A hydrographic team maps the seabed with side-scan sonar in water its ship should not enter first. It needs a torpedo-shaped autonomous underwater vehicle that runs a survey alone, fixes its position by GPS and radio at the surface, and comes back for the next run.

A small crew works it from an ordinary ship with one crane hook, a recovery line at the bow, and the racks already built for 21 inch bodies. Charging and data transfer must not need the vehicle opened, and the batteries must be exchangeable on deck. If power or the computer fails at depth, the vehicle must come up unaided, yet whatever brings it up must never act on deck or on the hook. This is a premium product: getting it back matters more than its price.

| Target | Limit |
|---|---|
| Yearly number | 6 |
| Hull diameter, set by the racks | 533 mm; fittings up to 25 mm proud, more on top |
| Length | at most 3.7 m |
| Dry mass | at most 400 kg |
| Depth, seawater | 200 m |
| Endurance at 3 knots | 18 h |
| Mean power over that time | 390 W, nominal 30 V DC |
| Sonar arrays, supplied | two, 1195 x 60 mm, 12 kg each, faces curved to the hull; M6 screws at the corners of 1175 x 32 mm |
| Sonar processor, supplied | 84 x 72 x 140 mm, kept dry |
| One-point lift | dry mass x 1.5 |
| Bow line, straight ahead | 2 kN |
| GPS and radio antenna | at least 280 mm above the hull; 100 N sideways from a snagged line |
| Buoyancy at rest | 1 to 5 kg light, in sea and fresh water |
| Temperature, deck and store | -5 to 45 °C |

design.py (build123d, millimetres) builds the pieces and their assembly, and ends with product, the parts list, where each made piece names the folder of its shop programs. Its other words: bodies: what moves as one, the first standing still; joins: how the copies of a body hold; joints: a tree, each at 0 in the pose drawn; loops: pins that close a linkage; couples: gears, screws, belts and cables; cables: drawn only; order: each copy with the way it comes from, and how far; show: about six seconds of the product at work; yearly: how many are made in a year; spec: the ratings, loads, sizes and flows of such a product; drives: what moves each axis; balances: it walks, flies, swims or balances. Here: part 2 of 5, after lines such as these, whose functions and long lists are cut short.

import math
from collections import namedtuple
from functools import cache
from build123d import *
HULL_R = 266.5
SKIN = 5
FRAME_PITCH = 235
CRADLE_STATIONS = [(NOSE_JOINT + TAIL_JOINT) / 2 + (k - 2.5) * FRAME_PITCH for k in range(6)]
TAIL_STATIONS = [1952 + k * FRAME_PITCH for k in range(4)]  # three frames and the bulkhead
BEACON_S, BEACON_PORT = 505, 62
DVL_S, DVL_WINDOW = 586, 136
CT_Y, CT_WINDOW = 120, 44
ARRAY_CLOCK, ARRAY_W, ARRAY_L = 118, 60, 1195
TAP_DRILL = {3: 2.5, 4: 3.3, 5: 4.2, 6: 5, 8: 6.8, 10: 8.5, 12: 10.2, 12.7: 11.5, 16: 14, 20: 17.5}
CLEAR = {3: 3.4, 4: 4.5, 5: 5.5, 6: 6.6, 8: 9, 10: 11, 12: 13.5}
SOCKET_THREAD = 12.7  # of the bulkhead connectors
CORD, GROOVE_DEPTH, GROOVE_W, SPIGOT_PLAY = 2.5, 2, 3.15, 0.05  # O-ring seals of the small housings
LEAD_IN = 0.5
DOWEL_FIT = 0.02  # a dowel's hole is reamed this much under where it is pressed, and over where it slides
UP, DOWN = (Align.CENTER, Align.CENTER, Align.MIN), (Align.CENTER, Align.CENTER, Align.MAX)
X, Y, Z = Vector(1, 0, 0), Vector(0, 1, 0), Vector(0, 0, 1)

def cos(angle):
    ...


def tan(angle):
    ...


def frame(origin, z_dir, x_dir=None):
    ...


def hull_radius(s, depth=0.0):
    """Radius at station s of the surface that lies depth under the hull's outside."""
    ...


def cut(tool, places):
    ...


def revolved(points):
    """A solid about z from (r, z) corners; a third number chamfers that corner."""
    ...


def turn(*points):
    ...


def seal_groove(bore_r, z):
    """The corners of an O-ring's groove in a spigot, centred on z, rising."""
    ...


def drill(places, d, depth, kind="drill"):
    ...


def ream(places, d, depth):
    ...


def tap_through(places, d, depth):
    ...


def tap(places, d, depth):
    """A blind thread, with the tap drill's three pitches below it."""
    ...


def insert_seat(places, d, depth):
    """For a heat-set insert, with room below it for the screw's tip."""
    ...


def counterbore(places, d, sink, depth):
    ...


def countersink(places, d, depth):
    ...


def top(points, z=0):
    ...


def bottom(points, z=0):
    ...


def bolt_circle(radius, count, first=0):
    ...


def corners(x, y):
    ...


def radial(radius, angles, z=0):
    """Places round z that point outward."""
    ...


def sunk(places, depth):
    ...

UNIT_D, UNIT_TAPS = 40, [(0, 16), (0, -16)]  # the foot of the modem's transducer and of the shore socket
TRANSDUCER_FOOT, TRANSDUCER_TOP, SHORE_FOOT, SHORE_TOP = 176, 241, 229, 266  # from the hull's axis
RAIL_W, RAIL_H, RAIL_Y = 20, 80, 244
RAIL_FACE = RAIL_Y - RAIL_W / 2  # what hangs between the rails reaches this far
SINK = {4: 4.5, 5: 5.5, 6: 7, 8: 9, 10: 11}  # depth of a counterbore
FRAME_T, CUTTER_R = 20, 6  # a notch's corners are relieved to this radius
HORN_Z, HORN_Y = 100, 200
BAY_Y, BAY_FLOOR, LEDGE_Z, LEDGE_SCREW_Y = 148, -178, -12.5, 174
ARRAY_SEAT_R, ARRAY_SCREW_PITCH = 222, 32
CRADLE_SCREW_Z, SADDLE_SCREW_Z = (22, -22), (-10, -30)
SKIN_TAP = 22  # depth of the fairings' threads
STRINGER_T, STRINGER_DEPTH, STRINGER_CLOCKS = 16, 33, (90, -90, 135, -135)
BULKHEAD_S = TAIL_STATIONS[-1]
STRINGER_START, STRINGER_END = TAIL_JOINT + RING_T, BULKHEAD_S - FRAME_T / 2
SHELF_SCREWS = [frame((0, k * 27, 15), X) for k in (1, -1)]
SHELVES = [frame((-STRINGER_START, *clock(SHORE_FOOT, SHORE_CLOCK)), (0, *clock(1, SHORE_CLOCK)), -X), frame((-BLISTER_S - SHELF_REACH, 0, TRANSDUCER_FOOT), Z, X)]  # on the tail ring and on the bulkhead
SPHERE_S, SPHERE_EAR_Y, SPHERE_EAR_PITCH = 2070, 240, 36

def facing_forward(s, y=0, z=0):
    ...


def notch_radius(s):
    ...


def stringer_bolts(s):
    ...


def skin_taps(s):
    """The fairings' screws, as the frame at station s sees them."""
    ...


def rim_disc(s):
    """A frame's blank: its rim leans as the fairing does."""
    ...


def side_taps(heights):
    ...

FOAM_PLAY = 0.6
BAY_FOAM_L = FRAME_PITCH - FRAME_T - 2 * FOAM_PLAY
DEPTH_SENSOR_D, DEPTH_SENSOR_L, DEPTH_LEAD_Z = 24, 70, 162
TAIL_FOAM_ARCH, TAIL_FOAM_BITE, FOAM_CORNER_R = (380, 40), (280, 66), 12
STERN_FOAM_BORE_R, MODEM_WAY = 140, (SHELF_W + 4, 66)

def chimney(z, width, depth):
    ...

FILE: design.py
def stepped_foam(bay):
    """Half of a bay in the tail, stepped to follow the taper and grooved for the stringers; z points forward from its middle."""
    middle, end = TAIL_STATIONS[bay] + FRAME_PITCH / 2, BAY_FOAM_L / 2
    front_r, back_r = (hull_radius(s, SKIN + FOAM_PLAY) for s in (middle, middle + end))
    turn((0, -end), (back_r, -end), (back_r, 0), (front_r, 0), (front_r, end), (0, end))
    split(bisect_by=Plane.ZX.offset(STRINGER_T / 2))
    for angle in STRINGER_CLOCKS[2:]:
        start = notch_radius(middle + end) - FOAM_CORNER_R / 2
        with BuildSketch(Plane.XY.rotated((0, 0, angle - 180))) as groove:
            with Locations((0, start + HULL_R / 2)):
                SlotOverall(HULL_R, 2 * FOAM_CORNER_R, rotation=90)
        extrude(groove.sketch, amount=BAY_FOAM_L, both=True, mode=Mode.SUBTRACT)


@cache
def make_tail_foam():
    with BuildPart() as foam:
        stepped_foam(1)
        with BuildSketch():  # the tail's cables pass under it
            RectangleRounded(TAIL_FOAM_ARCH[0], 2 * TAIL_FOAM_ARCH[1], FOAM_CORNER_R)
        extrude(amount=BAY_FOAM_L, both=True, mode=Mode.SUBTRACT)
        chimney(BAY_FOAM_L / 2, *TAIL_FOAM_BITE)
    return foam.part


@cache
def make_stern_foam():
    with BuildPart() as foam:
        stepped_foam(2)
        Cylinder(STERN_FOAM_BORE_R, 2 * BAY_FOAM_L, mode=Mode.SUBTRACT)
        chimney(-BAY_FOAM_L / 2, *MODEM_WAY)
    return foam.part


# ---- Battery: eight cell blocks cast in urethane
TUB_L, TUB_W, TUB_H, TUB_WALL, TUB_DRAFT, TUB_CORNER_R, TUB_FOOT_R = 380, 288, 148, 3, 3, 24, 10
TUB_LAP, DECK_LIP = 10, 1  # the deck reaches this far into the tub, and stands this far beyond it
BLOCK, BLOCK_GAP, TAB, TAB_Y = (84, 124, 128), 2, (30, 16, 4), 20
BLOCK_PITCH = BLOCK[0] + BLOCK_GAP
BLOCK_SPOTS = [((i - 1.5) * BLOCK_PITCH, j * (BLOCK[1] + BLOCK_GAP) / 2) for j in (1, -1) for i in range(4)]
INNER_TAB_Y, OUTER_TAB_Y = BLOCK_SPOTS[0][1] - TAB_Y, BLOCK_SPOTS[0][1] + TAB_Y
TAB_TOP = TUB_WALL + BLOCK[2] + TAB[2]
BUS_BAR, BUS_BAR_T = (BLOCK_PITCH + TAB[1], TAB[1]), 2
BUS_BARS = [Pos(i * BLOCK_PITCH, j * (OUTER_TAB_Y if i else INNER_TAB_Y), TAB_TOP) for j in (1, -1) for i in (-1, 0, 1)] + [Pos(1.5 * BLOCK_PITCH, 0, TAB_TOP) * Rot(0, 0, 90)]
DECK_T, DECK_SLOT, DECK_SLOT_X, GLUE_LINE = 20, (20, 90), -74, 0.1
PACK_EYES = [(k * 160, 0) for k in (1, -1)]
LID, LID_WALL, LID_ROOF, LID_MARGIN, POCKET_R = (208, 138, 34), 16, 5, 6, 8
LID_SEAL_BORE, LID_SEAL_OFFSET = 180, 3.5  # the O-ring, and its groove's middle from the pocket's wall; it takes 180 N from each screw, and the lid seats hard on the deck
LID_SCREWS = [(i * (LID[0] / 2 - LID_MARGIN), j * (LID[1] / 2 - LID_MARGIN)) for i in (1, 0, -1) for j in (1, 0, -1) if i or j]
LID_VALVE, LID_SOCKET, LID_ANODE, LID_PLUG = (frame((x, -LID[1] / 2, 20), -Y, X) for x in (-65, -20, 35, 70))
BUTTON_ANODE, BUTTON_TAP = (25, 10), 7.5
BLADDER, BLADDER_Y, BLADDER_PORT, BLADDER_SCREWS = (190, 70, 40), 106, 12, [(k * 85, 0) for k in (1, -1)]  # takes up 0.05 l for the oil's warming and 0.2 l for the cells' swelling
DECK_INSERTS = LID_SCREWS + [(x, BLADDER_Y) for x, _ in BLADDER_SCREWS]
POTTING_TOP = TAB_TOP + BUS_BAR_T + 5
SUMP, SUMP_FLOOR, SUMP_PROBE_Y = (34, DECK_SLOT[1]), TUB_WALL + BLOCK[2] + 2, -34  # in the potting under the deck's slot: water that got in would gather here, on the leak probe
CELL_LEADS = [(4, Vector(BLOCK_SPOTS[0][0], k * INNER_TAB_Y, TAB_TOP + 2), k * 14) for k in (-1, 1)]  # diameter, start, and y in the deck's slot
TAP_LEAD = (3, Vector(-BLOCK_PITCH / 2, INNER_TAB_Y, TAB_TOP + BUS_BAR_T + 1.5), 36)
BOARD_T, BOARD_CORNER_R, BOARD_HOLE, BOARD_MARGIN, STANDOFF_H = 2, 3, 3.2, 5, 6
BATTERY_BOARD, BATTERY_BOARD_X = (140, 96), 15
CELL_POLES, PACK_POLES, POLE_HOLE = [(-61, -7), (-61, 7)], [(58, -24), (58, -10)], 4.4  # plus and minus; 6 mm2 wires are soldered in
TAP_TERMINAL, BUS_TERMINAL, PROBE_TERMINAL = (-44, 40), (48, -40), (-53, -40)
STRAP_L, STRAP_T, PAD_L, PAD_T = 376, 5, 120, 5
STRAP_PRELOAD = 0.7  # pad and strap give by this much
STRAP_GROOVE_W, STRAP_GROOVE_Z = FRAME_T + 1, LEDGE_Z - PAD_T + STRAP_PRELOAD - BAY_FLOOR - TUB_H  # its floor, above the deck's underside
BATTERY_STATIONS = [(CRADLE_STATIONS[k] + CRADLE_STATIONS[k + 1]) / 2 for k in (1, 3)]


def tub_body(depth, height):
    """The tub's volume, from depth under its outside up to that height."""
    shrink = TUB_H * tan(TUB_DRAFT) + depth * (1 / cos(TUB_DRAFT) - tan(TUB_DRAFT))
    with BuildPart(mode=Mode.PRIVATE) as body:
        with BuildSketch(Plane.XY.offset(depth)):
            RectangleRounded(TUB_L - 2 * shrink, TUB_W - 2 * shrink, TUB_CORNER_R - shrink)
        extrude(amount=height - depth, taper=-TUB_DRAFT)
        fillet(body.edges().group_by(Axis.Z)[0], TUB_FOOT_R - depth)
    return body.part


@cache
def make_battery_tub():
    with BuildPart() as tub:
        add(tub_body(0, TUB_H + TUB_LAP - GLUE_LINE))
        add(tub_body(TUB_WALL, TUB_H + TUB_LAP + 1), mode=Mode.SUBTRACT)
    return tub.part


@cache
def make_cell_block():
    with BuildPart() as block:
        Box(*BLOCK, align=UP)
        with Locations(*[(0, k * TAB_Y, BLOCK[2]) for k in (1, -1)]):
            Box(*TAB, align=UP)
    return block.part


@cache
def make_potting():
    """Poured over tabs, bars and the roots of the leads, so that no live metal lies bare in the tub."""
    with BuildPart() as potting:
        add(tub_body(TUB_WALL, POTTING_TOP))
        with Locations(*top(BLOCK_SPOTS, TUB_WALL)):
            Box(*BLOCK, align=UP, mode=Mode.SUBTRACT)
        with Locations(*top([(x, y + k * TAB_Y) for x, y in BLOCK_SPOTS for k in (1, -1)], TAB_TOP)):
            Box(*TAB, align=DOWN, mode=Mode.SUBTRACT)
        with BuildSketch(*BUS_BARS):
            RectangleRounded(*BUS_BAR, 2)
        extrude(amount=BUS_BAR_T, mode=Mode.SUBTRACT)
        with BuildSketch(Plane.XY.offset(SUMP_FLOOR)):
            with Locations((DECK_SLOT_X, 0)):
                RectangleRounded(*SUMP, POCKET_R)
        extrude(amount=TUB_LAP, mode=Mode.SUBTRACT)
        for d, start, y in (*CELL_LEADS, TAP_LEAD):
            run = Vector(DECK_SLOT_X, y, start.Z) - start
            with Locations(frame(start, run, Z)):
                Cylinder(d / 2 + 0.2, run.length, align=UP, mode=Mode.SUBTRACT)
    return potting.part


@cache
def make_bus_bar():
    with BuildPart() as bar:
        with BuildSketch():
            RectangleRounded(*BUS_BAR, 2)
        extrude(amount=BUS_BAR_T)
    return bar.part


def board_holes(size, x=0):
    return [(x + u, v) for u, v in corners(size[0] / 2 - BOARD_MARGIN, size[1] / 2 - BOARD_MARGIN)]


def plate(length, width, thickness, corner_r, holes, d):
    """A flat piece on z = 0 with a set of equal holes."""
    with BuildPart(mode=Mode.PRIVATE) as flat:
        with BuildSketch():
            RectangleRounded(length, width, corner_r)
        extrude(amount=thickness)
        if holes:
            drill(top(holes, thickness), d, thickness + 1)
    return flat.part


@cache
def make_battery_deck():
    """Closes the tub in a cemented lap joint. All its threads are blind; lid and bladder screw into inserts."""
    inset = TUB_WALL + GLUE_LINE
    with BuildPart() as deck:
        add(plate(TUB_L - 2 * inset, TUB_W - 2 * inset, TUB_LAP, TUB_CORNER_R - inset, [], 0))
        add(Pos(0, 0, TUB_LAP) * plate(TUB_L + 2 * DECK_LIP, TUB_W + 2 * DECK_LIP, DECK_T - TUB_LAP, TUB_CORNER_R + DECK_LIP, [], 0))
        with BuildSketch():  # the cells' leads come up through it
            with Locations((DECK_SLOT_X, 0)):
                RectangleRounded(*DECK_SLOT, POCKET_R)
        extrude(amount=DECK_T, mode=Mode.SUBTRACT)
        with Locations(*[(k * FRAME_PITCH / 2, 0, STRAP_GROOVE_Z) for k in (1, -1)]):  # the straps lie in these grooves and keep the pack from sliding
            Box(STRAP_GROOVE_W, TUB_W + 4, DECK_T, align=UP, mode=Mode.SUBTRACT)
        insert_seat(top(DECK_INSERTS, DECK_T), 5, 13)
        ream(top([(0, BLADDER_Y)], DECK_T), BLADDER_PORT, DECK_T + 1)
        tap(top(PACK_EYES, DECK_T), 6, 14.5)
        tap(top(board_holes(BATTERY_BOARD, BATTERY_BOARD_X), DECK_T), 3, 8)
    return deck.part


def lid_pocket(offset=0):
    """Length, width and corner radius of a line that runs so far outside the lid's pocket."""
    return LID[0] - 2 * (LID_WALL - offset), LID[1] - 2 * (LID_WALL - offset), POCKET_R + offset


@cache
def make_battery_o_ring():
    """A round ring, as it lies in the lid's groove."""
    with BuildPart() as ring:
        with BuildSketch(mode=Mode.PRIVATE) as course:
            RectangleRounded(*lid_pocket(LID_SEAL_OFFSET))
        line = course.sketch.wire()
        with BuildSketch(Plane(line @ 0, z_dir=line % 0)):
            Circle(CORD / 2)
        sweep(path=line)
    return ring.part


@cache
def make_battery_lid():
    with BuildPart() as lid:
        add(plate(*LID, LID_MARGIN, LID_SCREWS, CLEAR[5]))
        with BuildSketch():
            RectangleRounded(*lid_pocket())
        extrude(amount=LID[2] - LID_ROOF, mode=Mode.SUBTRACT)
        with BuildSketch():  # the O-ring's groove
            RectangleRounded(*lid_pocket(LID_SEAL_OFFSET + GROOVE_W / 2))
            RectangleRounded(*lid_pocket(LID_SEAL_OFFSET - GROOVE_W / 2), mode=Mode.SUBTRACT)
        extrude(amount=GROOVE_DEPTH, mode=Mode.SUBTRACT)
        tap_through([LID_VALVE, LID_SOCKET, LID_PLUG], SOCKET_THREAD, LID_WALL + 1)
        tap([LID_ANODE], 5, BUTTON_TAP)
    return lid.part


@cache
def make_battery_bladder():
    """A rubber bag in a guard that is open to the sea; a spring on it keeps the oil above the sea's pressure, and its spigot seals in the deck."""
    with BuildPart() as bladder:
        add(plate(*BLADDER, POCKET_R, BLADDER_SCREWS, CLEAR[5]))
        turn((0, -12), (BLADDER_PORT / 2 - SPIGOT_PLAY, -12, 1), (BLADDER_PORT / 2 - SPIGOT_PLAY, 0), (0, 0))
        drill(bottom([(0, 0)], -12), 6, 16)
    return bladder.part


@cache
def make_battery_board():
    with BuildPart() as board:
        add(plate(*BATTERY_BOARD, BOARD_T, BOARD_CORNER_R, board_holes(BATTERY_BOARD), BOARD_HOLE))
        drill(top(CELL_POLES + PACK_POLES, BOARD_T), POLE_HOLE, BOARD_T + 1)
    return board.part


@cache
def make_battery_strap():
    return plate(STRAP_L, FRAME_T, STRAP_T, 3, [(k * LEDGE_SCREW_Y, 0) for k in (1, -1)], CLEAR[8])


@cache
def make_strap_pad():
    return plate(PAD_L, FRAME_T, PAD_T, 3, [], 0)


# ---- Sonar housing, its saddles, the junction box and the drop weight
SONAR_S, SONAR_R, SONAR_TUBE_L, SONAR_TUBE_BORE_R, SONAR_SEAT_R = 1573, 80, 192, 65, 66
CAP_T, CAP_SPIGOT = 14, 14
SONAR_CAP_SCREWS = bolt_circle(73, 6, 30)
SONAR_SOCKETS, SONAR_VACUUM_PORT, SONAR_RELIEF_PORT = [(0, 36), (38, -18), (-38, -18)], (0, 0), (0, -44)
PROCESSOR, PROCESSOR_EAR_Y, PROCESSOR_EAR_T = (84, 72, 140), 45, 6
SADDLE_T, SADDLE_KEEL, SADDLE_KEEL_Y = 25, -118, 110
CLAMP_R, CLAMP_EAR, CLAMP_SCREW_Y, CLAMP_GAP = 100, (124, 24), 111, 1
HANGER_PITCH, HANGER_GRIP = 40, 18
JBOX, JBOX_WALL, JBOX_ROOF, JBOX_LID_T = (124, 284, 72), 14, 22, 14
GASKET_T, GASKET_FITTED, GASKET_LAND = 2, 1.6, 2  # the sheet, free and under the lid's sealing land; the land's width
JBOX_RECESS = 8  # in the lid: the diaphragm can swell by 0.1 l, and the oil grows by 0.025 l over 30 K
JBOX_SCREWS = [(i * (JBOX[0] - JBOX_WALL) / 2, j * (JBOX[1] - JBOX_WALL) / 4) for i in (1, -1) for j in (2, 1, 0, -1, -2)] + [(0, k * (JBOX[1] - JBOX_WALL) / 2) for k in (1, -1)]
JBOX_SOCKETS = [(x, y) for x in (36, -36) for y in (-118, -90, 90, 118)]
JBOX_FILLER, JBOX_LID_PORTS, JBOX_LID_PORT = (36, 0), [(0, k * 80) for k in (1, 0, -1)], 12
DEPTH_SWITCH_AT, DEPTH_SWITCH_H = frame((-24, -JBOX[1] / 2, -44), -Y, X), 24  # in the box's starboard wall
JUNCTION_BOARD, DEPTH_SWITCH_TERMINAL = (86, 150), (-24, 71)
JUNCTION_TERMINALS = [(math.copysign(28 if abs(y) < 100 else 10, x), math.copysign(61, -y)) for x, y in JBOX_SOCKETS]  # on the board, which hangs face down
MAGNET_D, MAGNET_H = 66, 30
DROP_D, DROP_RIM, DROP_PIN_HOLE = 110, 6, 12
DROP_KEY_Y, DROP_KEY_GAP, DROP_KEY_SLOT = 42, 2, SADDLE_T + 0.5  # the release saddle's keys begin here, and end so far above the floor of the weight's slot
DROP_H = HULL_R - 7 + SADDLE_KEEL - MAGNET_H
SAFING_Z, SAFING_D, SAFING_LEG, SAFING_HANDLE = -225, 10, (60, 85), (22, 45)  # the legs' inner and outer faces; the handle's diameter and length
HANGERS = [(0, k * HANGER_PITCH / 2) for k in (1, -1)]


def make_sonar_tube():
    seat = CAP_SPIGOT + 2
    with BuildPart() as tube:
        turn((SONAR_SEAT_R, 0, 1), (SONAR_R, 0, LEAD_IN), (SONAR_R, SONAR_TUBE_L, LEAD_IN), (SONAR_SEAT_R, SONAR_TUBE_L, 1), (SONAR_SEAT_R, SONAR_TUBE_L - seat),
             (SONAR_TUBE_BORE_R, SONAR_TUBE_L - seat - 1), (SONAR_TUBE_BORE_R, seat + 1), (SONAR_SEAT_R, seat))
        tap(top(SONAR_CAP_SCREWS, SONAR_TUBE_L) + bottom(SONAR_CAP_SCREWS), 5, 13)
    return tube.part


def sonar_cap():
    """The flange stands on z = 0 and the spigot points down."""
    spigot = SONAR_SEAT_R - SPIGOT_PLAY
    turn((0, -CAP_SPIGOT), (spigot, -CAP_SPIGOT, 1), *seal_groove(SONAR_SEAT_R, -CAP_SPIGOT / 2), (spigot, 0), (SONAR_R, 0, LEAD_IN), (SONAR_R, CAP_T, 1), (0, CAP_T))
    drill(top(SONAR_CAP_SCREWS, CAP_T), CLEAR[5], CAP_T + 0.01)


def make_sonar_front_cap():
    with BuildPart() as cap:
        sonar_cap()
        tap(bottom([(0, k * PROCESSOR_EAR_Y) for k in (1, -1)], -CAP_SPIGOT), 5, 12)
        tap(top([(0, 0)], CAP_T), 5, BUTTON_TAP)
    return cap.part


def make_sonar_rear_cap():
    with BuildPart() as cap:
        sonar_cap()
        tap_through(top([*SONAR_SOCKETS, SONAR_VACUUM_PORT, SONAR_RELIEF_PORT], CAP_T), SOCKET_THREAD, CAP_T + CAP_SPIGOT + 1)
    return cap.part


def make_sonar_processor():
    with BuildPart() as processor:
        Box(*PROCESSOR, align=UP)
        chamfer(processor.edges().filter_by(Axis.Z), 4)
        Box(20, 2 * PROCESSOR_EAR_Y + 14, PROCESSOR_EAR_T, align=UP)
        drill(top([(0, k * PROCESSOR_EAR_Y) for k in (1, -1)], PROCESSOR_EAR_T), CLEAR[5], PROCESSOR_EAR_T + 1)
    return processor.part


HANGER_SEATS = [frame((y, SADDLE_KEEL + HANGER_GRIP, 0), Y) for _, y in HANGERS]
CLAMP_SEATS = [frame((k * CLAMP_SCREW_Y, CLAMP_EAR[1], 0), Y) for k in (1, -1)]


def saddle(legs):
    half = [(RAIL_FACE, 0), (RAIL_FACE, -RAIL_H / 2), (BAY_Y, -RAIL_H / 2 - 12), (SADDLE_KEEL_Y, SADDLE_KEEL)]
    if legs:
        (inner, outer), toe, key = SAFING_LEG, SAFING_Z - 12, SADDLE_KEEL - MAGNET_H + DROP_KEY_GAP
        half += [(outer, SADDLE_KEEL - 40), (outer, toe), (inner, toe), (inner, key), (DROP_KEY_Y, key), (DROP_KEY_Y, SADDLE_KEEL)]
    with BuildPart() as plank:
        with BuildSketch():
            Polygon(*half[::-1], *[(-x, y) for x, y in half], align=None)
            fillet([v for v in vertices() if abs(v.X) == BAY_Y], 30)
            if legs:
                fillet([v for v in vertices() if (abs(v.X) in SAFING_LEG and v.Y > toe) or (abs(v.X), v.Y) == (DROP_KEY_Y, SADDLE_KEEL)], POCKET_R)
            Circle(SONAR_R, mode=Mode.SUBTRACT)
        extrude(amount=SADDLE_T / 2, both=True)
        tap(side_taps(SADDLE_SCREW_Z), 8, 21)
        tap([frame((k * CLAMP_SCREW_Y, 0, 0), Y) for k in (1, -1)], 8, 24)
        counterbore(sunk(HANGER_SEATS, -27), 6, 27, 27 + HANGER_GRIP + 1)
        if legs:
            drill([frame((k * outer, SAFING_Z, 0), X * k) for k in (1, -1)], SAFING_D + 0.2, outer - inner + 1)
    return plank.part


def make_saddle():
    return saddle(legs=False)


def make_release_saddle():
    """Carries the magnet. A key on each side of it keeps the weight's hole in line with the safing pin, which lies in the two legs."""
    return saddle(legs=True)


@cache
def make_saddle_clamp():
    with BuildPart() as clamp:
        with BuildSketch():
            Circle(CLAMP_R)
            Rectangle(2 * CLAMP_EAR[0], 2 * CLAMP_EAR[1])
            fillet([v for v in vertices() if abs(v.X) < CLAMP_R], CUTTER_R)
            Circle(SONAR_R, mode=Mode.SUBTRACT)
            split(bisect_by=Plane.ZX.offset(CLAMP_GAP))
        extrude(amount=SADDLE_T / 2, both=True)
        drill(CLAMP_SEATS, CLEAR[8], CLAMP_EAR[1])
    return clamp.part


def make_junction_box():
    """Hangs under z = 0, open downward; it is filled with oil through the port in its roof."""
    with BuildPart() as box:
        with BuildSketch():
            RectangleRounded(JBOX[0], JBOX[1], JBOX_WALL / 2)
        extrude(amount=-JBOX[2])
        with BuildSketch(Plane.XY.offset(-JBOX_ROOF)):
            RectangleRounded(JBOX[0] - 2 * JBOX_WALL, JBOX[1] - 2 * JBOX_WALL, POCKET_R)
        extrude(amount=-JBOX[2], mode=Mode.SUBTRACT)
        tap_through(top([*JBOX_SOCKETS, JBOX_FILLER]), SOCKET_THREAD, JBOX_ROOF + 1)
        tap_through([DEPTH_SWITCH_AT], SOCKET_THREAD, JBOX_WALL + 1)
        tap(top(HANGERS), 6, 14)
        tap(bottom(JBOX_SCREWS, -JBOX[2]), 5, 17)
        tap(bottom(board_holes(JUNCTION_BOARD), -JBOX_ROOF), 3, 8)
    return box.part


def make_junction_gasket():
    """Spans the whole opening, as a diaphragm that passes the sea's pressure on to the oil."""
    return plate(JBOX[0], JBOX[1], GASKET_T, JBOX_WALL / 2, JBOX_SCREWS, CLEAR[5])


def make_junction_lid():
    """Clamps and guards the diaphragm, which swells into its recess; the sea comes in through its three ports.
    Only a narrow land round the recess squeezes the rubber: the screws are tightened until the rim outside it touches."""
    opening = (JBOX[0] - 2 * JBOX_WALL, JBOX[1] - 2 * JBOX_WALL)
    with BuildPart() as lid:
        add(plate(JBOX[0] + 8, JBOX[1] + 8, JBOX_LID_T, JBOX_WALL / 2 + 4, JBOX_SCREWS, CLEAR[5]))
        with BuildSketch():
            RectangleRounded(*opening, POCKET_R)
        extrude(amount=JBOX_RECESS, mode=Mode.SUBTRACT)
        with BuildSketch():
            Rectangle(2 * JBOX[0], 2 * JBOX[1])
            RectangleRounded(*[size + 2 * GASKET_LAND for size in opening], POCKET_R + GASKET_LAND, mode=Mode.SUBTRACT)
        extrude(amount=GASKET_T - GASKET_FITTED, mode=Mode.SUBTRACT)
        drill(top(JBOX_LID_PORTS, JBOX_LID_T), JBOX_LID_PORT, JBOX_LID_T + 1)
    return lid.part


def make_junction_board():
    return plate(*JUNCTION_BOARD, BOARD_T, BOARD_CORNER_R, board_holes(JUNCTION_BOARD), BOARD_HOLE)


def make_drop_weight():
    """Hangs on the magnet's face at z = 0; its rim keeps a knock from sliding it off, and is slotted for the saddle's keys."""
    with BuildPart() as weight:
        turn((0, 0), (MAGNET_D / 2 + 1, 0), (MAGNET_D / 2 + 1, DROP_RIM, 1), (DROP_D / 2, DROP_RIM, 1), (DROP_D / 2, -DROP_H, 4), (0, -DROP_H))
        Box(DROP_KEY_SLOT, DROP_D + 2, DROP_RIM, align=UP, mode=Mode.SUBTRACT)
        drill([frame((0, DROP_D / 2, SAFING_Z - SADDLE_KEEL + MAGNET_H), Y)], DROP_PIN_HOLE, DROP_D + 1)
    return weight.part


def make_safing_pin():
    """Backs the magnet up against the knocks of shipping and of work on deck. It is pulled and refitted while the vehicle lies in its cradle."""
    # Its detent ball and flag are left out
    (d, length), r, tip = SAFING_HANDLE, SAFING_D / 2 - 0.05, -2 * SAFING_LEG[1] - 10
    with BuildPart() as pin:
        turn((0, tip), (r, tip, 2), (r, 0), (d / 2, 0, 1), (d / 2, 5), (d / 4, 12), (d / 4, length - 14), (d / 2, length - 8), (d / 2, length, 2), (0, length))
    return pin.part


def potted_unit(d, length, taps, thread):
    """A round bought unit under z = 0, with tapped holes in its top."""
    with BuildPart(mode=Mode.PRIVATE) as unit:
        turn((0, 0), (d / 2, 0, 1), (d / 2, -length, 1), (0, -length))
        if taps:
            drill(top(taps), thread, 2 * thread + 2)
    return unit.part


def make_release_magnet():
    """Permanent: with no current it holds 14 times the weight. A pulse in its coil cancels the field."""
    return potted_unit(MAGNET_D, MAGNET_H, HANGERS, 6)


def make_depth_switch():
    """In series with the magnet's coil, and open in air: nothing can let the weight go on deck or on the crane."""
    with BuildPart() as switch:
        add(hexagon(SOCKET_HEX, 0, SOCKET_HEX_H))
        turn((0, -SOCKET_L), (SOCKET_THREAD / 2, -SOCKET_L, 0.8), (SOCKET_THREAD / 2, 0), (9, 1), (9, DEPTH_SWITCH_H, 1), (0, DEPTH_SWITCH_H))
        drill(top([(0, 0)], DEPTH_SWITCH_H), 4, 4)  # the sea's way to its diaphragm
    return switch.part


# ---- Sensors
SENSOR_PLATE_T, SENSOR_PLATE_AFT = 6, 152
SENSOR_PLATE_S = CRADLE_STATIONS[0]
DVL_D, DVL_L, DVL_TAPS, DVL_BEAM = 128, 248, bolt_circle(48, 4, 45), 30
CT_D, CT_L = 36, 205
BEACON_D = 54
BEACON_L = HULL_R - 2 - LEDGE_Z - SENSOR_PLATE_T
ARRAY_GRIP = 15
ARRAY_SCREWS = top(corners((CRADLE_STATIONS[-1] - CRADLE_STATIONS[0]) / 2, ARRAY_SCREW_PITCH / 2), ARRAY_GRIP)


def make_sensor_plate():
    """Lies on the first cradle's ledges; x points forward."""
    half = [(18, HORN_Y - 13), (-22, HORN_Y - 13), (-SENSOR_PLATE_AFT + 40, BAY_Y - 4), (-SENSOR_PLATE_AFT, 70)]
    with BuildPart() as shelf:
        with BuildSketch():
            Polygon(*half, *[(x, -y) for x, y in half[::-1]], align=None)
            fillet(vertices(), 6)
        extrude(amount=SENSOR_PLATE_T)
        drill(top([(0, LEDGE_SCREW_Y), (0, -LEDGE_SCREW_Y), (SENSOR_PLATE_S - BEACON_S, 0), (SENSOR_PLATE_S - DVL_S, CT_Y)], SENSOR_PLATE_T), CLEAR[8], SENSOR_PLATE_T + 1)
        drill(top([(SENSOR_PLATE_S - DVL_S + x, y) for x, y in DVL_TAPS], SENSOR_PLATE_T), CLEAR[6], SENSOR_PLATE_T + 1)
    return shelf.part


def make_doppler_log():
    with BuildPart() as log:
        add(potted_unit(DVL_D, DVL_L, DVL_TAPS, 6))
        for angle in (45, 135, 225, 315):  # four transducer faces lean outward
            face = Rot(0, 0, angle) * Pos(DVL_D / 4, 0, 14 - DVL_L) * Rot(0, 180 - DVL_BEAM, 0)
            cut(revolved([(0, 0), (21, 0), (21, 40), (0, 40)]), [face])
    return log.part


def make_water_sensor():
    return potted_unit(CT_D, CT_L, [(0, 0)], 8)


def make_beacon():
    return potted_unit(BEACON_D, BEACON_L, [(0, 0)], 8)


def make_depth_sensor():
    return potted_unit(DEPTH_SENSOR_D, DEPTH_SENSOR_L, [], 0)


def make_modem_transducer():
    return potted_unit(UNIT_D, TRANSDUCER_TOP - TRANSDUCER_FOOT, UNIT_TAPS, 4)


def make_shore_socket():
    # Its pressure cap is drawn as one with it
    length = SHORE_TOP - SHORE_FOOT
    with BuildPart() as socket:
        add(potted_unit(UNIT_D, 14, UNIT_TAPS, 4))
        turn((0, -14), (15, -14), (15, -length, 2), (0, -length))
    return socket.part


@cache
def make_sonar_array():
    """Lies on its seats in the cradles; its face is flush with the hull."""
    with BuildPart() as array:
        Box(ARRAY_L, ARRAY_W, HULL_R - ARRAY_SEAT_R + 1, align=UP)
        with Locations((0, 0, -ARRAY_SEAT_R)):
            Cylinder(HULL_R, 2 * ARRAY_L, rotation=(0, 90, 0), mode=Mode.INTERSECT)
        counterbore(sunk(ARRAY_SCREWS, -30), 6, 30, 30 + ARRAY_GRIP + 1)
    return array.part


# ---- Main electronics sphere
DOME_R, DOME_T, DOME_SKIRT = 178, 6, 25  # inside radius, as spun
DOME_SEAT_R, DOME_SEAT_L = 178.8, DOME_SKIRT + 1  # bored for the O-ring
DOME_MOUTH_R, DOME_MOUTH_L, DOME_RAMP = 180, 12, 30  # the screw holes lie in a wider mouth, and pass the O-ring without touching it
EQUATOR_R, EQUATOR_BORE_R, EQUATOR_H, EQUATOR_FLAT_R = 206, 158, 36, 204
EQUATOR_TOP = EQUATOR_H / 2 + DOME_SKIRT
DOME_PLAY, DOME_CORD, DOME_GROOVE_R, DOME_GROOVE_W = 0.15, 3.5, 176, 4.5
DOME_GROOVE_Z, DOME_SCREW_Z = EQUATOR_H / 2 + 18, EQUATOR_H / 2 + 8
DOME_SCREW_ANGLES = range(0, 360, 60)
EAR_W, EAR_END = 60, 251
SPHERE_PORTS = (-22, 54, 38, 140, 156, 172, 188, 204, 220)  # azimuths from forward toward port
COAXIAL_PORT, VACUUM_PORT, RELIEF_PORT = 22, -38, -54  # the relief valve keeps the push on a dome under 3.5 kN, a sixth of what its screws bear
CHASSIS_R, CHASSIS_T, CHASSIS_SCREWS = 175, 3, bolt_circle(167, 4, 45)
CHASSIS_WINDOWS, CHASSIS_WINDOW = bolt_circle(130, 4), 40
DRIVE_BOARD = (170, 130)
DRIVE_BOARD_HOLES = board_holes(DRIVE_BOARD) + [(0, k * (DRIVE_BOARD[1] / 2 - BOARD_MARGIN)) for k in (1, -1)]
DRIVE_TERMINALS = {"supply": (74, 30), "stop": (76, -40), "rudder encoder": (-62, -56), "elevator encoder": (-77, -40), "rudder": (-77, -16), "elevator": (-77, 10), "propeller": (-74, 40),
                   "units": (30, 58), "depth": (52, -56), "leak": (-40, -56), "reserve": (-22, -56)}  # on the board, which hangs face down
DRIVER_PAD, DRIVER_PAD_AT = (24, 50), (-56, -3)  # on the board's back, behind the stepper drivers
COMPUTER, COMPUTER_AT = (100, 116, 110), (-42, 0)
ATTITUDE_UNIT, ATTITUDE_AT = (76, 76, 90), (58, -4)
RADIO, RADIO_AT = (90, 44, 50), (0, 98)
RESERVE, RESERVE_AT = (60, 40, 40), (-88, 84)
LEAK_PROBE = (10, 5)


@cache
def make_dome():
    """Its crown lies at the origin and it opens upward."""
    with BuildPart() as dome:
        with BuildSketch(Plane.XZ):
            with BuildLine():
                inner, outer = (CenterArc((0, DOME_R), r, -90, 90) for r in (DOME_R, DOME_R + DOME_T))
                Polyline(inner @ 1, (DOME_R, DOME_R + DOME_SKIRT), (DOME_R + DOME_T, DOME_R + DOME_SKIRT), outer @ 1)
                Line(inner @ 0, outer @ 0)
            make_face()
        revolve(axis=Axis.Z)
        ramp = (DOME_MOUTH_R - DOME_SEAT_R) / tan(DOME_RAMP)
        cut(revolved([(0, -DOME_SEAT_L), (DOME_SEAT_R, -DOME_SEAT_L), (DOME_SEAT_R, -DOME_MOUTH_L - ramp), (DOME_MOUTH_R, -DOME_MOUTH_L), (DOME_MOUTH_R, 1), (0, 1)]), [(0, 0, DOME_R + DOME_SKIRT)])
        countersink(radial(DOME_R + DOME_T, [a + 30 for a in DOME_SCREW_ANGLES], DOME_R + EQUATOR_TOP - DOME_SCREW_Z), 4, 2 * DOME_T)
    return dome.part


def make_equator_ring():
    spigot, step = DOME_SEAT_R - DOME_PLAY, DOME_MOUTH_R - DOME_PLAY
    upper = [(EQUATOR_R, EQUATOR_H / 2), (step, EQUATOR_H / 2), (step, EQUATOR_H / 2 + DOME_MOUTH_L), (spigot, EQUATOR_H / 2 + DOME_MOUTH_L),
             (spigot, DOME_GROOVE_Z - DOME_GROOVE_W / 2), (DOME_GROOVE_R, DOME_GROOVE_Z - DOME_GROOVE_W / 2),
             (DOME_GROOVE_R, DOME_GROOVE_Z + DOME_GROOVE_W / 2), (spigot, DOME_GROOVE_Z + DOME_GROOVE_W / 2), (spigot, EQUATOR_TOP, 1), (EQUATOR_BORE_R, EQUATOR_TOP)]
    ports = radial(EQUATOR_FLAT_R, (*SPHERE_PORTS, COAXIAL_PORT, VACUUM_PORT, RELIEF_PORT))
    with BuildPart() as ring:
        with BuildSketch(Plane.XY.offset(STRINGER_T / 2)):  # ears that lie on the stringers
            RectangleRounded(EAR_W, 2 * EAR_END, 8)
            Circle(EQUATOR_R)
            fillet([v for v in vertices() if abs(math.hypot(v.X, v.Y) - EQUATOR_R) < 0.01 and abs(v.Y) > 1], 12)
            Circle(spigot, mode=Mode.SUBTRACT)
        extrude(amount=(EQUATOR_H - STRINGER_T) / 2)
        turn(*upper, *[(p[0], -p[1], *p[2:]) for p in upper[::-1]])
        with Locations(*ports):  # flat seats for the connectors
            Box(EQUATOR_H + 2, 80, 10, align=UP, mode=Mode.SUBTRACT)
        tap(ports, SOCKET_THREAD, 15)
        drill(ports, TAP_DRILL[SOCKET_THREAD], EQUATOR_FLAT_R - EQUATOR_BORE_R + 2)
        tap([p for k in (1, -1) for p in radial(step, [a + 30 for a in DOME_SCREW_ANGLES], k * DOME_SCREW_Z)], 4, 13.5)
        tap(top(CHASSIS_SCREWS, EQUATOR_TOP), 4, 11)
        drill(top(corners(SPHERE_EAR_PITCH / 2, SPHERE_EAR_Y), EQUATOR_H / 2), CLEAR[6], EQUATOR_H)
    return ring.part

def box_feet(size, centre=(0, 0)):
    return [(centre[0] + x, centre[1] + y) for x, y in corners(size[0] / 2 - 8, size[1] / 2 - 8)]


BOX_FEET = box_feet(COMPUTER, COMPUTER_AT) + box_feet(ATTITUDE_UNIT, ATTITUDE_AT) + box_feet(RADIO, RADIO_AT) + box_feet(RESERVE, RESERVE_AT)


def make_chassis():
    with BuildPart() as chassis:
        Cylinder(CHASSIS_R, CHASSIS_T, align=UP)
        drill(top(CHASSIS_WINDOWS[::2] + CHASSIS_WINDOWS[3:], CHASSIS_T), CHASSIS_WINDOW, CHASSIS_T + 1)
        drill(top(CHASSIS_SCREWS + BOX_FEET, CHASSIS_T), CLEAR[4], CHASSIS_T + 1)
        tap_through(top(DRIVE_BOARD_HOLES, CHASSIS_T), 3, CHASSIS_T + 1)
    return chassis.part


def make_drive_board():
    return plate(*DRIVE_BOARD, BOARD_T, BOARD_CORNER_R, DRIVE_BOARD_HOLES, BOARD_HOLE)


def boxed_unit(size):
    with BuildPart(mode=Mode.PRIVATE) as unit:
        Box(*size, align=UP)
        fillet(unit.edges().filter_by(Axis.Z), 3)
        drill(bottom(box_feet(size)), 4, 10)
    return unit.part


def make_computer():
    with BuildPart() as computer:
        add(boxed_unit(COMPUTER))
        for z in range(18, COMPUTER[2], 18):  # the slices of the PC/104 stack
            with BuildSketch(Plane.XY.offset(z)):
                Rectangle(COMPUTER[0] + 2, COMPUTER[1] + 2)
                Rectangle(COMPUTER[0] - 4, COMPUTER[1] - 4, mode=Mode.SUBTRACT)
            extrude(amount=2, mode=Mode.SUBTRACT)
    return computer.part


def make_attitude_unit():
    return boxed_unit(ATTITUDE_UNIT)


def make_radio_set():
    return boxed_unit(RADIO)


def make_reserve_battery():
    return boxed_unit(RESERVE)


def make_driver_pad():
    """Passes the stepper drivers' heat from the board to the chassis."""
    return plate(*DRIVER_PAD, STANDOFF_H, 1, [], 0)


@cache
def make_leak_probe():
    return potted_unit(*LEAK_PROBE, [], 0)


GIMBAL_S, GIMBAL_RANGE = 2955, 15
GIMBAL_T, GIMBAL_OUT, GIMBAL_IN = 26, (75.7, 62), (62, 49)  # half sizes across and up
BUSH_BORE, BUSH_OD, BUSH_L, BUSH_FLANGE, BUSH_FLANGE_T = 12, 14, 12, 20, 1
PIN_SEAT, PIN_SEAT_L, PIN_JOURNAL_L = 10, 13, 13.8
PIN_MAGNET = (6, 3)
ENCODER_D, ENCODER_H, ENCODER_EAR, ENCODER_EAR_T = 15, 10, 11, 3
KEEPER_W, KEEPER_T = 9, 2
ELEVATOR_AT, RUDDER_AT = (-26, -70), (60, 0)  # y and z of each actuator, and of the ball that it pushes
BALL_AHEAD = 48  # of the gimbal's centre
ARM_T, ARM_IN, ARM_OUT, ARM_BASE = 30, 77, 90, (118, 168)
ARM_ROOT = BULKHEAD_S + FRAME_T / 2 - GIMBAL_S
ARM_DOWEL_Y, ARM_DOWEL_D = sum(ARM_BASE) / 2, 6
ARM_SCREWS = [(ARM_DOWEL_Y + y, z) for y, z in corners(13, 8)]
TILLER_FOOT_T, TILLER_SCREWS, TILLER_ROOT, TILLER_THROAT = 20, [(y, z) for y in (9.5, 20) for z in (9, -9)], (29, 39), 14
RING_ANODE = (-61, 47.5)
ROD_END_H, ROD_END_EYE, ROD_END_W, BALL_D, BALL_NECK, BALL_W = 36, 20, 6.5, 14, 8.5, 18
WASHERS = {6: (6.4, 12, 1.6), 12: (13, 24, 2.5)}  # ISO 7089: bore, outside, thickness
CLEVIS_W, CLEVIS_T, CLEVIS_FLOOR = 30, 20, 13
CLEVIS_PIN_Z = BALL_AHEAD - GIMBAL_T / 2
ENCODER_EARS = [(k * ENCODER_EAR, 0) for k in (1, -1)]

# ---- Actuator, with z aft from the motor's face
CAN_R, CAN_BORE_R, CAN_SEAT_R, CAN_DEPTH, CAN_FLOOR = 51, 39, 41, 96, 12
STEPPER_W, STEPPER_L, STEPPER_PITCH, STEPPER_PILOT, STEPPER_PILOT_H = 56.4, 76, 47.14, 38.1, 1.6  # NEMA 23
SCREW_D, SCREW_LEAD, SCREW_L = 8, 2, 72
NUT_D, NUT_T, NUT_BARREL, NUT_L, NUT_SCREWS = 22, 3.5, 10.2, 15, bolt_circle(8, 4, 45)
MOTOR_PLATE_T, NOSE_SPIGOT, NOSE_FLANGE_T, NOSE_BARREL_R, NOSE_CAVITY_R = 12, 14, 10, 28, 23
CAN_TOP = MOTOR_PLATE_T + NOSE_SPIGOT
NOSE_FACE = CAN_TOP + NOSE_FLANGE_T  # bears on the bulkhead
STROKES = [(16.5, 21.5), (13.5, 19.5)]  # elevator and rudder, in and out to their stops, which lie about a degree past the range
STROKE, STOP_WASHER_T = sum(STROKES[0]), sum(STROKES[0]) - sum(STROKES[1])
ROD_D, ROD_HEAD_D, ROD_HEAD_T, ROD_L = 16, 40, 14, 86
ROD_IN = MOTOR_PLATE_T + 3 + NUT_T  # at the inner end the nut's screws meet the plate
ROD_Z = [ROD_IN + inward for inward, _ in STROKES]
CAVITY_END = ROD_IN + STROKE + ROD_HEAD_T  # at the outer end the rod's head meets the nose
HEAD_GUIDE_L, HEAD_OIL_WAYS, HEAD_OIL_WAY = 10, bolt_circle(15.5, 2), 4
ROD_NUT_DEPTH, ROD_BORE_DEPTH = 11, SCREW_L - ROD_IN + 2
GUIDE_OD, GUIDE_L, ROD_SEAL_H, NOSE_LIP = 24, 12.5, 5, 6
ROD_SEAL_Z = CAVITY_END + GUIDE_L + ROD_SEAL_H + 1
KEY_PIN_AT, KEY_PIN_D, KEY_PIN_L = (0, 15.5), 6, 65
CAN_SCREWS, CAN_BOLTS = bolt_circle(46, 2), bolt_circle(46, 4, 45)
CAN_SOCKET, CAN_BARB, CAN_BLEED = (18, 0), (-18, 0), (35, 0)  # x is up
STEPPER_SCREWS = corners(STEPPER_PITCH / 2, STEPPER_PITCH / 2)
ACTUATOR_S = STRINGER_END - NOSE_FACE
ROD_BALL_Z = [z + ROD_L + CLEVIS_PIN_Z for z in ROD_Z]
LEVER_BALL_Z = GIMBAL_S - BALL_AHEAD - ACTUATOR_S
PUSHROD_D, PUSHROD_ENGAGED, PLUNGER_L = 10, 12, 50  # once the pin has sheared, the plunger is free for 20 mm in and 30 out
PUSHROD_L = LEVER_BALL_Z - ROD_BALL_Z[0] - 2 * (ROD_END_H - PUSHROD_ENGAGED)  # over sleeve and plunger; the rudder's rod ends are screwed further out
SLEEVE_D, SLEEVE_L, SLEEVE_BORE_L = 14, 72, 50
# The titanium shear pin lets go at 1.9 kN, under the 2 kN that the stepper bears at rest, so that a knock on the duct spares the actuator.
# The duct's greatest load puts 106 MPa on it and the stalled stepper 142, against a fatigue limit of 170 in shear, which seawater does not lower.
SHEAR_PIN, SHEAR_PIN_Z = (2, SLEEVE_D), 54
COLLAR_ANODE, COLLAR_SCREW = (28, 12), (4, 6)  # lies over the pin's ends, and guards the crevice between sleeve and plunger

# ---- What else the bulkhead carries
BULKHEAD_CABLE_WAY, BULKHEAD_FLOOD_WAY = ((-10, 108), 64), ((70, -105), 50)
GROMMET_BORE, GROMMET_FLANGE = 48, (72, 3)
COMPENSATOR_AT, COMPENSATOR_D, COMPENSATOR_L, COMPENSATOR_BARBS = (-72, 36), 78, 110, bolt_circle(22, 3, 90)  # its fill valve lies between the barbs
ANODES, ANODE_D, ANODE_T = [(k * 95, 105) for k in (1, -1)], 50, 20


def make_bulkhead():
    face = FRAME_T / 2
    with BuildPart() as bulkhead:
        rim_disc(BULKHEAD_S)
        for y, z in (ELEVATOR_AT, RUDDER_AT):
            drill(top([(y, z)], face), 2 * NOSE_BARREL_R + 0.2, FRAME_T + 1)
            drill(top([(y + u, z + v) for u, v in CAN_BOLTS], face), CLEAR[5], FRAME_T + 1)
        for spot, d in (BULKHEAD_CABLE_WAY, BULKHEAD_FLOOD_WAY):
            drill(top([spot], face), d, FRAME_T + 1)
        counterbore(top([(k * y, z) for k in (1, -1) for y, z in ARM_SCREWS], face), 6, SINK[6], FRAME_T + 1)
        drill(top([(COMPENSATOR_AT[0] + y, COMPENSATOR_AT[1] + z) for y, z in HANGERS], face), CLEAR[6], FRAME_T + 1)
        ream(top([(k * ARM_DOWEL_Y, 0) for k in (1, -1)], face), ARM_DOWEL_D + DOWEL_FIT, FRAME_T + 1)
        tap_through(top(ANODES, face), 8, FRAME_T + 1)
        drill(top(stringer_bolts(STRINGER_END), face), CLEAR[8], FRAME_T + 1)
        tap(skin_taps(BULKHEAD_S), 6, SKIN_TAP)
        tap([facing_forward(BULKHEAD_S).inverse() * SHELVES[1] * p for p in SHELF_SCREWS], 5, 14)
    return bulkhead.part


@cache
def make_yoke_arm():
    """x runs aft from the gimbal's centre, and y outward from the hull's axis."""
    outline = [(ARM_ROOT, ARM_BASE[0]), (-60, 92), (-23, 88), (-15, ARM_IN), (14, ARM_IN), (14, ARM_OUT), (-13, ARM_OUT), (-21, 106), (-60, 122), (ARM_ROOT, ARM_BASE[1])]
    with BuildPart() as arm:
        with BuildSketch():
            Polygon(*outline, align=None)
            fillet([v for v in vertices() if -60 <= v.X <= -21 or (v.X, v.Y) == (-13, ARM_OUT)], CUTTER_R)
        extrude(amount=ARM_T / 2, both=True)
        ream([frame((0, ARM_OUT, 0), Y)], BUSH_OD, ARM_OUT - ARM_IN + 1)
        tap([frame((0, ARM_OUT, z), Y) for z, _ in ENCODER_EARS], 3, 8)
        tap([frame((ARM_ROOT, y, z), -X) for y, z in ARM_SCREWS], 6, 19)
        ream([frame((ARM_ROOT, ARM_DOWEL_Y, 0), -X)], ARM_DOWEL_D - DOWEL_FIT, 14)
    return arm.part


def make_gimbal_ring():
    """z points forward and y up."""
    with BuildPart() as ring:
        with BuildSketch():
            RectangleRounded(2 * GIMBAL_OUT[0], 2 * GIMBAL_OUT[1], 30)
            with Locations(ELEVATOR_AT):  # the elevator's lever
                Circle(12)
            fillet([v for v in vertices() if abs(math.dist((v.X, v.Y), ELEVATOR_AT) - 12) < 0.01 and v.Y > ELEVATOR_AT[1] + 1], CUTTER_R)
            RectangleRounded(2 * GIMBAL_IN[0], 2 * GIMBAL_IN[1], 24, mode=Mode.SUBTRACT)
        extrude(amount=GIMBAL_T / 2, both=True)
        ream([frame((0, GIMBAL_OUT[1], 0), Y)], BUSH_OD, 2 * GIMBAL_OUT[1] + 1)
        ream([frame((k * GIMBAL_OUT[0], 0, 0), X * k) for k in (1, -1)], PIN_SEAT, GIMBAL_OUT[0] - GIMBAL_IN[0] + 1)
        tap([frame((x, GIMBAL_OUT[1], 0), Y) for x, _ in ENCODER_EARS] + [frame((ENCODER_EAR, -GIMBAL_OUT[1], 0), -Y)], 3, 8)
        tap_through(top([ELEVATOR_AT], GIMBAL_T / 2), 6, GIMBAL_T + 1)
        tap(top([RING_ANODE], GIMBAL_T / 2), 5, BUTTON_TAP)
    return ring.part


@cache
def make_pivot_pin():
    """The shoulder lies on z = 0; the end below it is pressed in. The outer end can take the encoder's magnet, over a thread for a puller."""
    seat, journal = (PIN_SEAT + 0.04) / 2, (BUSH_BORE - 0.05) / 2
    with BuildPart() as pin:
        turn((0, -PIN_SEAT_L), (seat, -PIN_SEAT_L, LEAD_IN), (seat, 0), (journal, 0), (journal, PIN_JOURNAL_L, LEAD_IN), (0, PIN_JOURNAL_L))
        drill(top([(0, 0)], PIN_JOURNAL_L), PIN_MAGNET[0] + 0.1, PIN_MAGNET[1])
        tap(top([(0, 0)], PIN_JOURNAL_L - PIN_MAGNET[1]), 4, 8)
    return pin.part


@cache
def make_pin_keeper():
    """Covers the end of a pivot pin that no encoder covers."""
    with BuildPart() as keeper:
        with BuildSketch():
            with Locations((ENCODER_EAR / 2, 0)):
                SlotCenterToCenter(ENCODER_EAR, KEEPER_W)
        extrude(amount=KEEPER_T)
        drill(top(ENCODER_EARS[:1], KEEPER_T), CLEAR[3], KEEPER_T + 1)
    return keeper.part


@cache
def make_encoder():
    with BuildPart() as encoder:
        with BuildSketch():
            SlotCenterToCenter(2 * ENCODER_EAR, 8)
        extrude(amount=ENCODER_EAR_T)
        turn((0, 0), (ENCODER_D / 2, 0), (ENCODER_D / 2, ENCODER_H, LEAD_IN), (0, ENCODER_H))
        drill(top(ENCODER_EARS, ENCODER_EAR_T), CLEAR[3], ENCODER_EAR_T + 1)
    return encoder.part


@cache
def make_clevis():
    """Stands on z = 0; the bolt runs along x."""
    with BuildPart() as clevis:
        with BuildSketch(Plane.XZ):
            Rectangle(CLEVIS_W, CLEVIS_PIN_Z + CLEVIS_T / 2, align=(Align.CENTER, Align.MIN))
            with Locations((0, CLEVIS_FLOOR)):
                RectangleRounded(BALL_W, 2 * CLEVIS_PIN_Z, 3.5, align=(Align.CENTER, Align.MIN), mode=Mode.SUBTRACT)
        extrude(amount=CLEVIS_T / 2, both=True)
        drill([frame((CLEVIS_W / 2, 0, CLEVIS_PIN_Z), X)], 6.1, CLEVIS_W + 1)
        drill(top([(0, 0)], CLEVIS_FLOOR), CLEAR[6], CLEVIS_FLOOR + 1)
    return clevis.part


SHEAR_PIN_AT = frame((SLEEVE_D / 2, 0, SHEAR_PIN_Z), X)


@cache
def make_pushrod():
    """Bright bar; it slides in its sleeve once the shear pin has gone."""
    r, start = PUSHROD_D / 2, PUSHROD_L - PLUNGER_L
    with BuildPart() as rod:
        turn((0, start), (r, start, LEAD_IN), (r, PUSHROD_L, LEAD_IN), (0, PUSHROD_L))
        tap(top([(0, 0)], PUSHROD_L), 6, PUSHROD_ENGAGED + 4)
        ream([SHEAR_PIN_AT], SHEAR_PIN[0] + DOWEL_FIT, SLEEVE_D)
    return rod.part


@cache
def make_pushrod_sleeve():
    with BuildPart() as sleeve:
        turn((0, 0), (SLEEVE_D / 2, 0, 1.5), (SLEEVE_D / 2, SLEEVE_L, LEAD_IN), (0, SLEEVE_L))
        tap(bottom([(0, 0)]), 6, PUSHROD_ENGAGED + 4)
        drill(top([(0, 0)], SLEEVE_L), PUSHROD_D + 0.1, SLEEVE_BORE_L)
        ream([SHEAR_PIN_AT], SHEAR_PIN[0] - DOWEL_FIT / 2, SLEEVE_D + 1)
        drill(radial(SLEEVE_D / 2, (0,), SLEEVE_L - SLEEVE_BORE_L + 3), 2, SLEEVE_D + 1)  # lets the water out
    return sleeve.part


@cache
def make_rod_end():
    """The ball's bore runs along x and the stud points down."""
    with BuildPart() as body:
        Cylinder(ROD_END_EYE / 2, ROD_END_W, rotation=(0, 90, 0))
        turn((0, -BALL_D / 2), (3, -BALL_D / 2), (3, -ROD_END_H, LEAD_IN), (0, -ROD_END_H))
        Sphere(BALL_D / 2 + 0.03, rotation=(0, 90, 0), mode=Mode.SUBTRACT)
    return body.part


@cache
def make_rod_end_ball():
    with BuildPart() as ball:
        Sphere(BALL_D / 2, rotation=(0, 90, 0))
        Cylinder(BALL_NECK / 2, BALL_W, rotation=(0, 90, 0))
        Cylinder(3, BALL_W, rotation=(0, 90, 0), mode=Mode.SUBTRACT)
    return ball.part


@cache
def make_actuator_can():
    floor = -CAN_DEPTH - CAN_FLOOR
    with BuildPart() as can:
        turn((0, floor), (CAN_R, floor, 2), (CAN_R, CAN_TOP, LEAD_IN), (CAN_SEAT_R, CAN_TOP, 1), (CAN_SEAT_R, 0), (CAN_BORE_R, 0), (CAN_BORE_R, -CAN_DEPTH), (0, -CAN_DEPTH))
        tap(top(CAN_BOLTS, CAN_TOP), 5, 17)
        tap(top(CAN_SCREWS, CAN_TOP), 4, 12)
        tap_through(bottom([CAN_SOCKET], floor), SOCKET_THREAD, CAN_FLOOR + 1)
        tap_through(bottom([CAN_BARB, CAN_BLEED], floor), 5, CAN_FLOOR + 1)
    return can.part


@cache
def make_motor_plate():
    rim, pilot = CAN_SEAT_R - SPIGOT_PLAY, STEPPER_PILOT / 2 + 0.05
    with BuildPart() as disc:
        turn((pilot, 0), (rim, 0, LEAD_IN), (rim, MOTOR_PLATE_T, LEAD_IN), (5.5, MOTOR_PLATE_T), (5.5, 2), (pilot, 2))
        counterbore(top(STEPPER_SCREWS, MOTOR_PLATE_T), 4, SINK[4], MOTOR_PLATE_T + 1)
        ream(top([KEY_PIN_AT], MOTOR_PLATE_T), KEY_PIN_D - DOWEL_FIT, MOTOR_PLATE_T)
        drill(top(bolt_circle(32, 2), MOTOR_PLATE_T), 5.5, MOTOR_PLATE_T + 1)  # let oil and air pass
    return disc.part


@cache
def make_actuator_nose():
    spigot, end, relief = CAN_SEAT_R - SPIGOT_PLAY, ROD_SEAL_Z + NOSE_LIP, MOTOR_PLATE_T + 1.5
    with BuildPart() as nose:
        turn((36, MOTOR_PLATE_T), (spigot, MOTOR_PLATE_T, 1), *seal_groove(CAN_SEAT_R, MOTOR_PLATE_T + NOSE_SPIGOT / 2), (spigot, CAN_TOP), (CAN_R, CAN_TOP, LEAD_IN), (CAN_R, NOSE_FACE, LEAD_IN),
             (NOSE_BARREL_R, NOSE_FACE), (NOSE_BARREL_R, end, 3), (ROD_D / 2 + 0.25, end), (ROD_D / 2 + 0.25, ROD_SEAL_Z), (GUIDE_OD / 2, ROD_SEAL_Z), (GUIDE_OD / 2, CAVITY_END, LEAD_IN),
             (NOSE_CAVITY_R, CAVITY_END), (NOSE_CAVITY_R, relief), (36, relief))
        drill(top(CAN_BOLTS, NOSE_FACE), CLEAR[5], NOSE_FLANGE_T + 0.01)
        counterbore(top(CAN_SCREWS, NOSE_FACE), 4, SINK[4], NOSE_FLANGE_T + 0.01)
    return nose.part


@cache
def make_rod_guide():
    bore, outside = (ROD_D + 0.04) / 2, (GUIDE_OD + 0.05) / 2  # pressing it in closes the bore to the rod's size
    with BuildPart() as guide:
        turn((bore, 0, LEAD_IN), (outside, 0), (outside, GUIDE_L, LEAD_IN), (bore, GUIDE_L))
    return guide.part


@cache
def make_head_guide():
    """Pressed on the rod's head, it runs in the nose's cavity: with the rod guide it takes the pushrod's side load."""
    bore, outside = ROD_HEAD_D / 2, NOSE_CAVITY_R - 0.06  # pressing it on takes up 0.05 of the play
    with BuildPart() as guide:
        turn((bore, 0), (outside, 0, LEAD_IN), (outside, HEAD_GUIDE_L, LEAD_IN), (bore, HEAD_GUIDE_L))
    return guide.part


def make_stop_washer():
    """Shortens the rudder's stroke."""
    with BuildPart() as washer:
        Cylinder(NOSE_CAVITY_R - 1, STOP_WASHER_T, align=UP)
        drill(top([(0, 0)], STOP_WASHER_T), ROD_D + 0.5, STOP_WASHER_T + 1)
        with BuildSketch():  # notches for the key pin and the oil
            with PolarLocations(NOSE_CAVITY_R, 4):
                SlotCenterToCenter(2 * (NOSE_CAVITY_R - KEY_PIN_AT[1]), KEY_PIN_D + 1)
        extrude(amount=STOP_WASHER_T, mode=Mode.SUBTRACT)
    return washer.part


@cache
def make_actuator_rod():
    head, stem, barrel, bore = (ROD_HEAD_D + 0.06) / 2, (ROD_D - 0.06) / 2, (NUT_BARREL + 0.3) / 2, (SCREW_D + 0.5) / 2
    with BuildPart() as rod:
        turn((barrel, 0), (head, 0, LEAD_IN), (head, ROD_HEAD_T, LEAD_IN), (stem, ROD_HEAD_T), (stem, ROD_L, 1), (0, ROD_L), (0, ROD_BORE_DEPTH), (bore, ROD_BORE_DEPTH),
             (bore, ROD_NUT_DEPTH), (barrel, ROD_NUT_DEPTH))
        tap(bottom(NUT_SCREWS), 3, 8)
        tap(top([(0, 0)], ROD_L), 6, 14)
        drill(top([KEY_PIN_AT], ROD_HEAD_T), KEY_PIN_D + 0.2, ROD_HEAD_T + 1)
        drill(top(HEAD_OIL_WAYS, ROD_HEAD_T), HEAD_OIL_WAY, ROD_HEAD_T + 1)
    return rod.part


@cache
def make_stepper():
    with BuildPart() as motor:
        Box(STEPPER_W, STEPPER_W, STEPPER_L, align=DOWN)
        chamfer(motor.edges().filter_by(Axis.Z), 4)
        Cylinder(STEPPER_PILOT / 2, STEPPER_PILOT_H, align=UP)
        drill(top([(0, 0)], STEPPER_PILOT_H), SCREW_D + 0.1, STEPPER_L - 6)
        drill(top(STEPPER_SCREWS), 4, 10)
    return motor.part


@cache
def make_stepper_screw():
    with BuildPart() as screw:
        turn((0, 8 - STEPPER_L), (SCREW_D / 2, 8 - STEPPER_L), (SCREW_D / 2, SCREW_L, 0.8), (0, SCREW_L))
    return screw.part
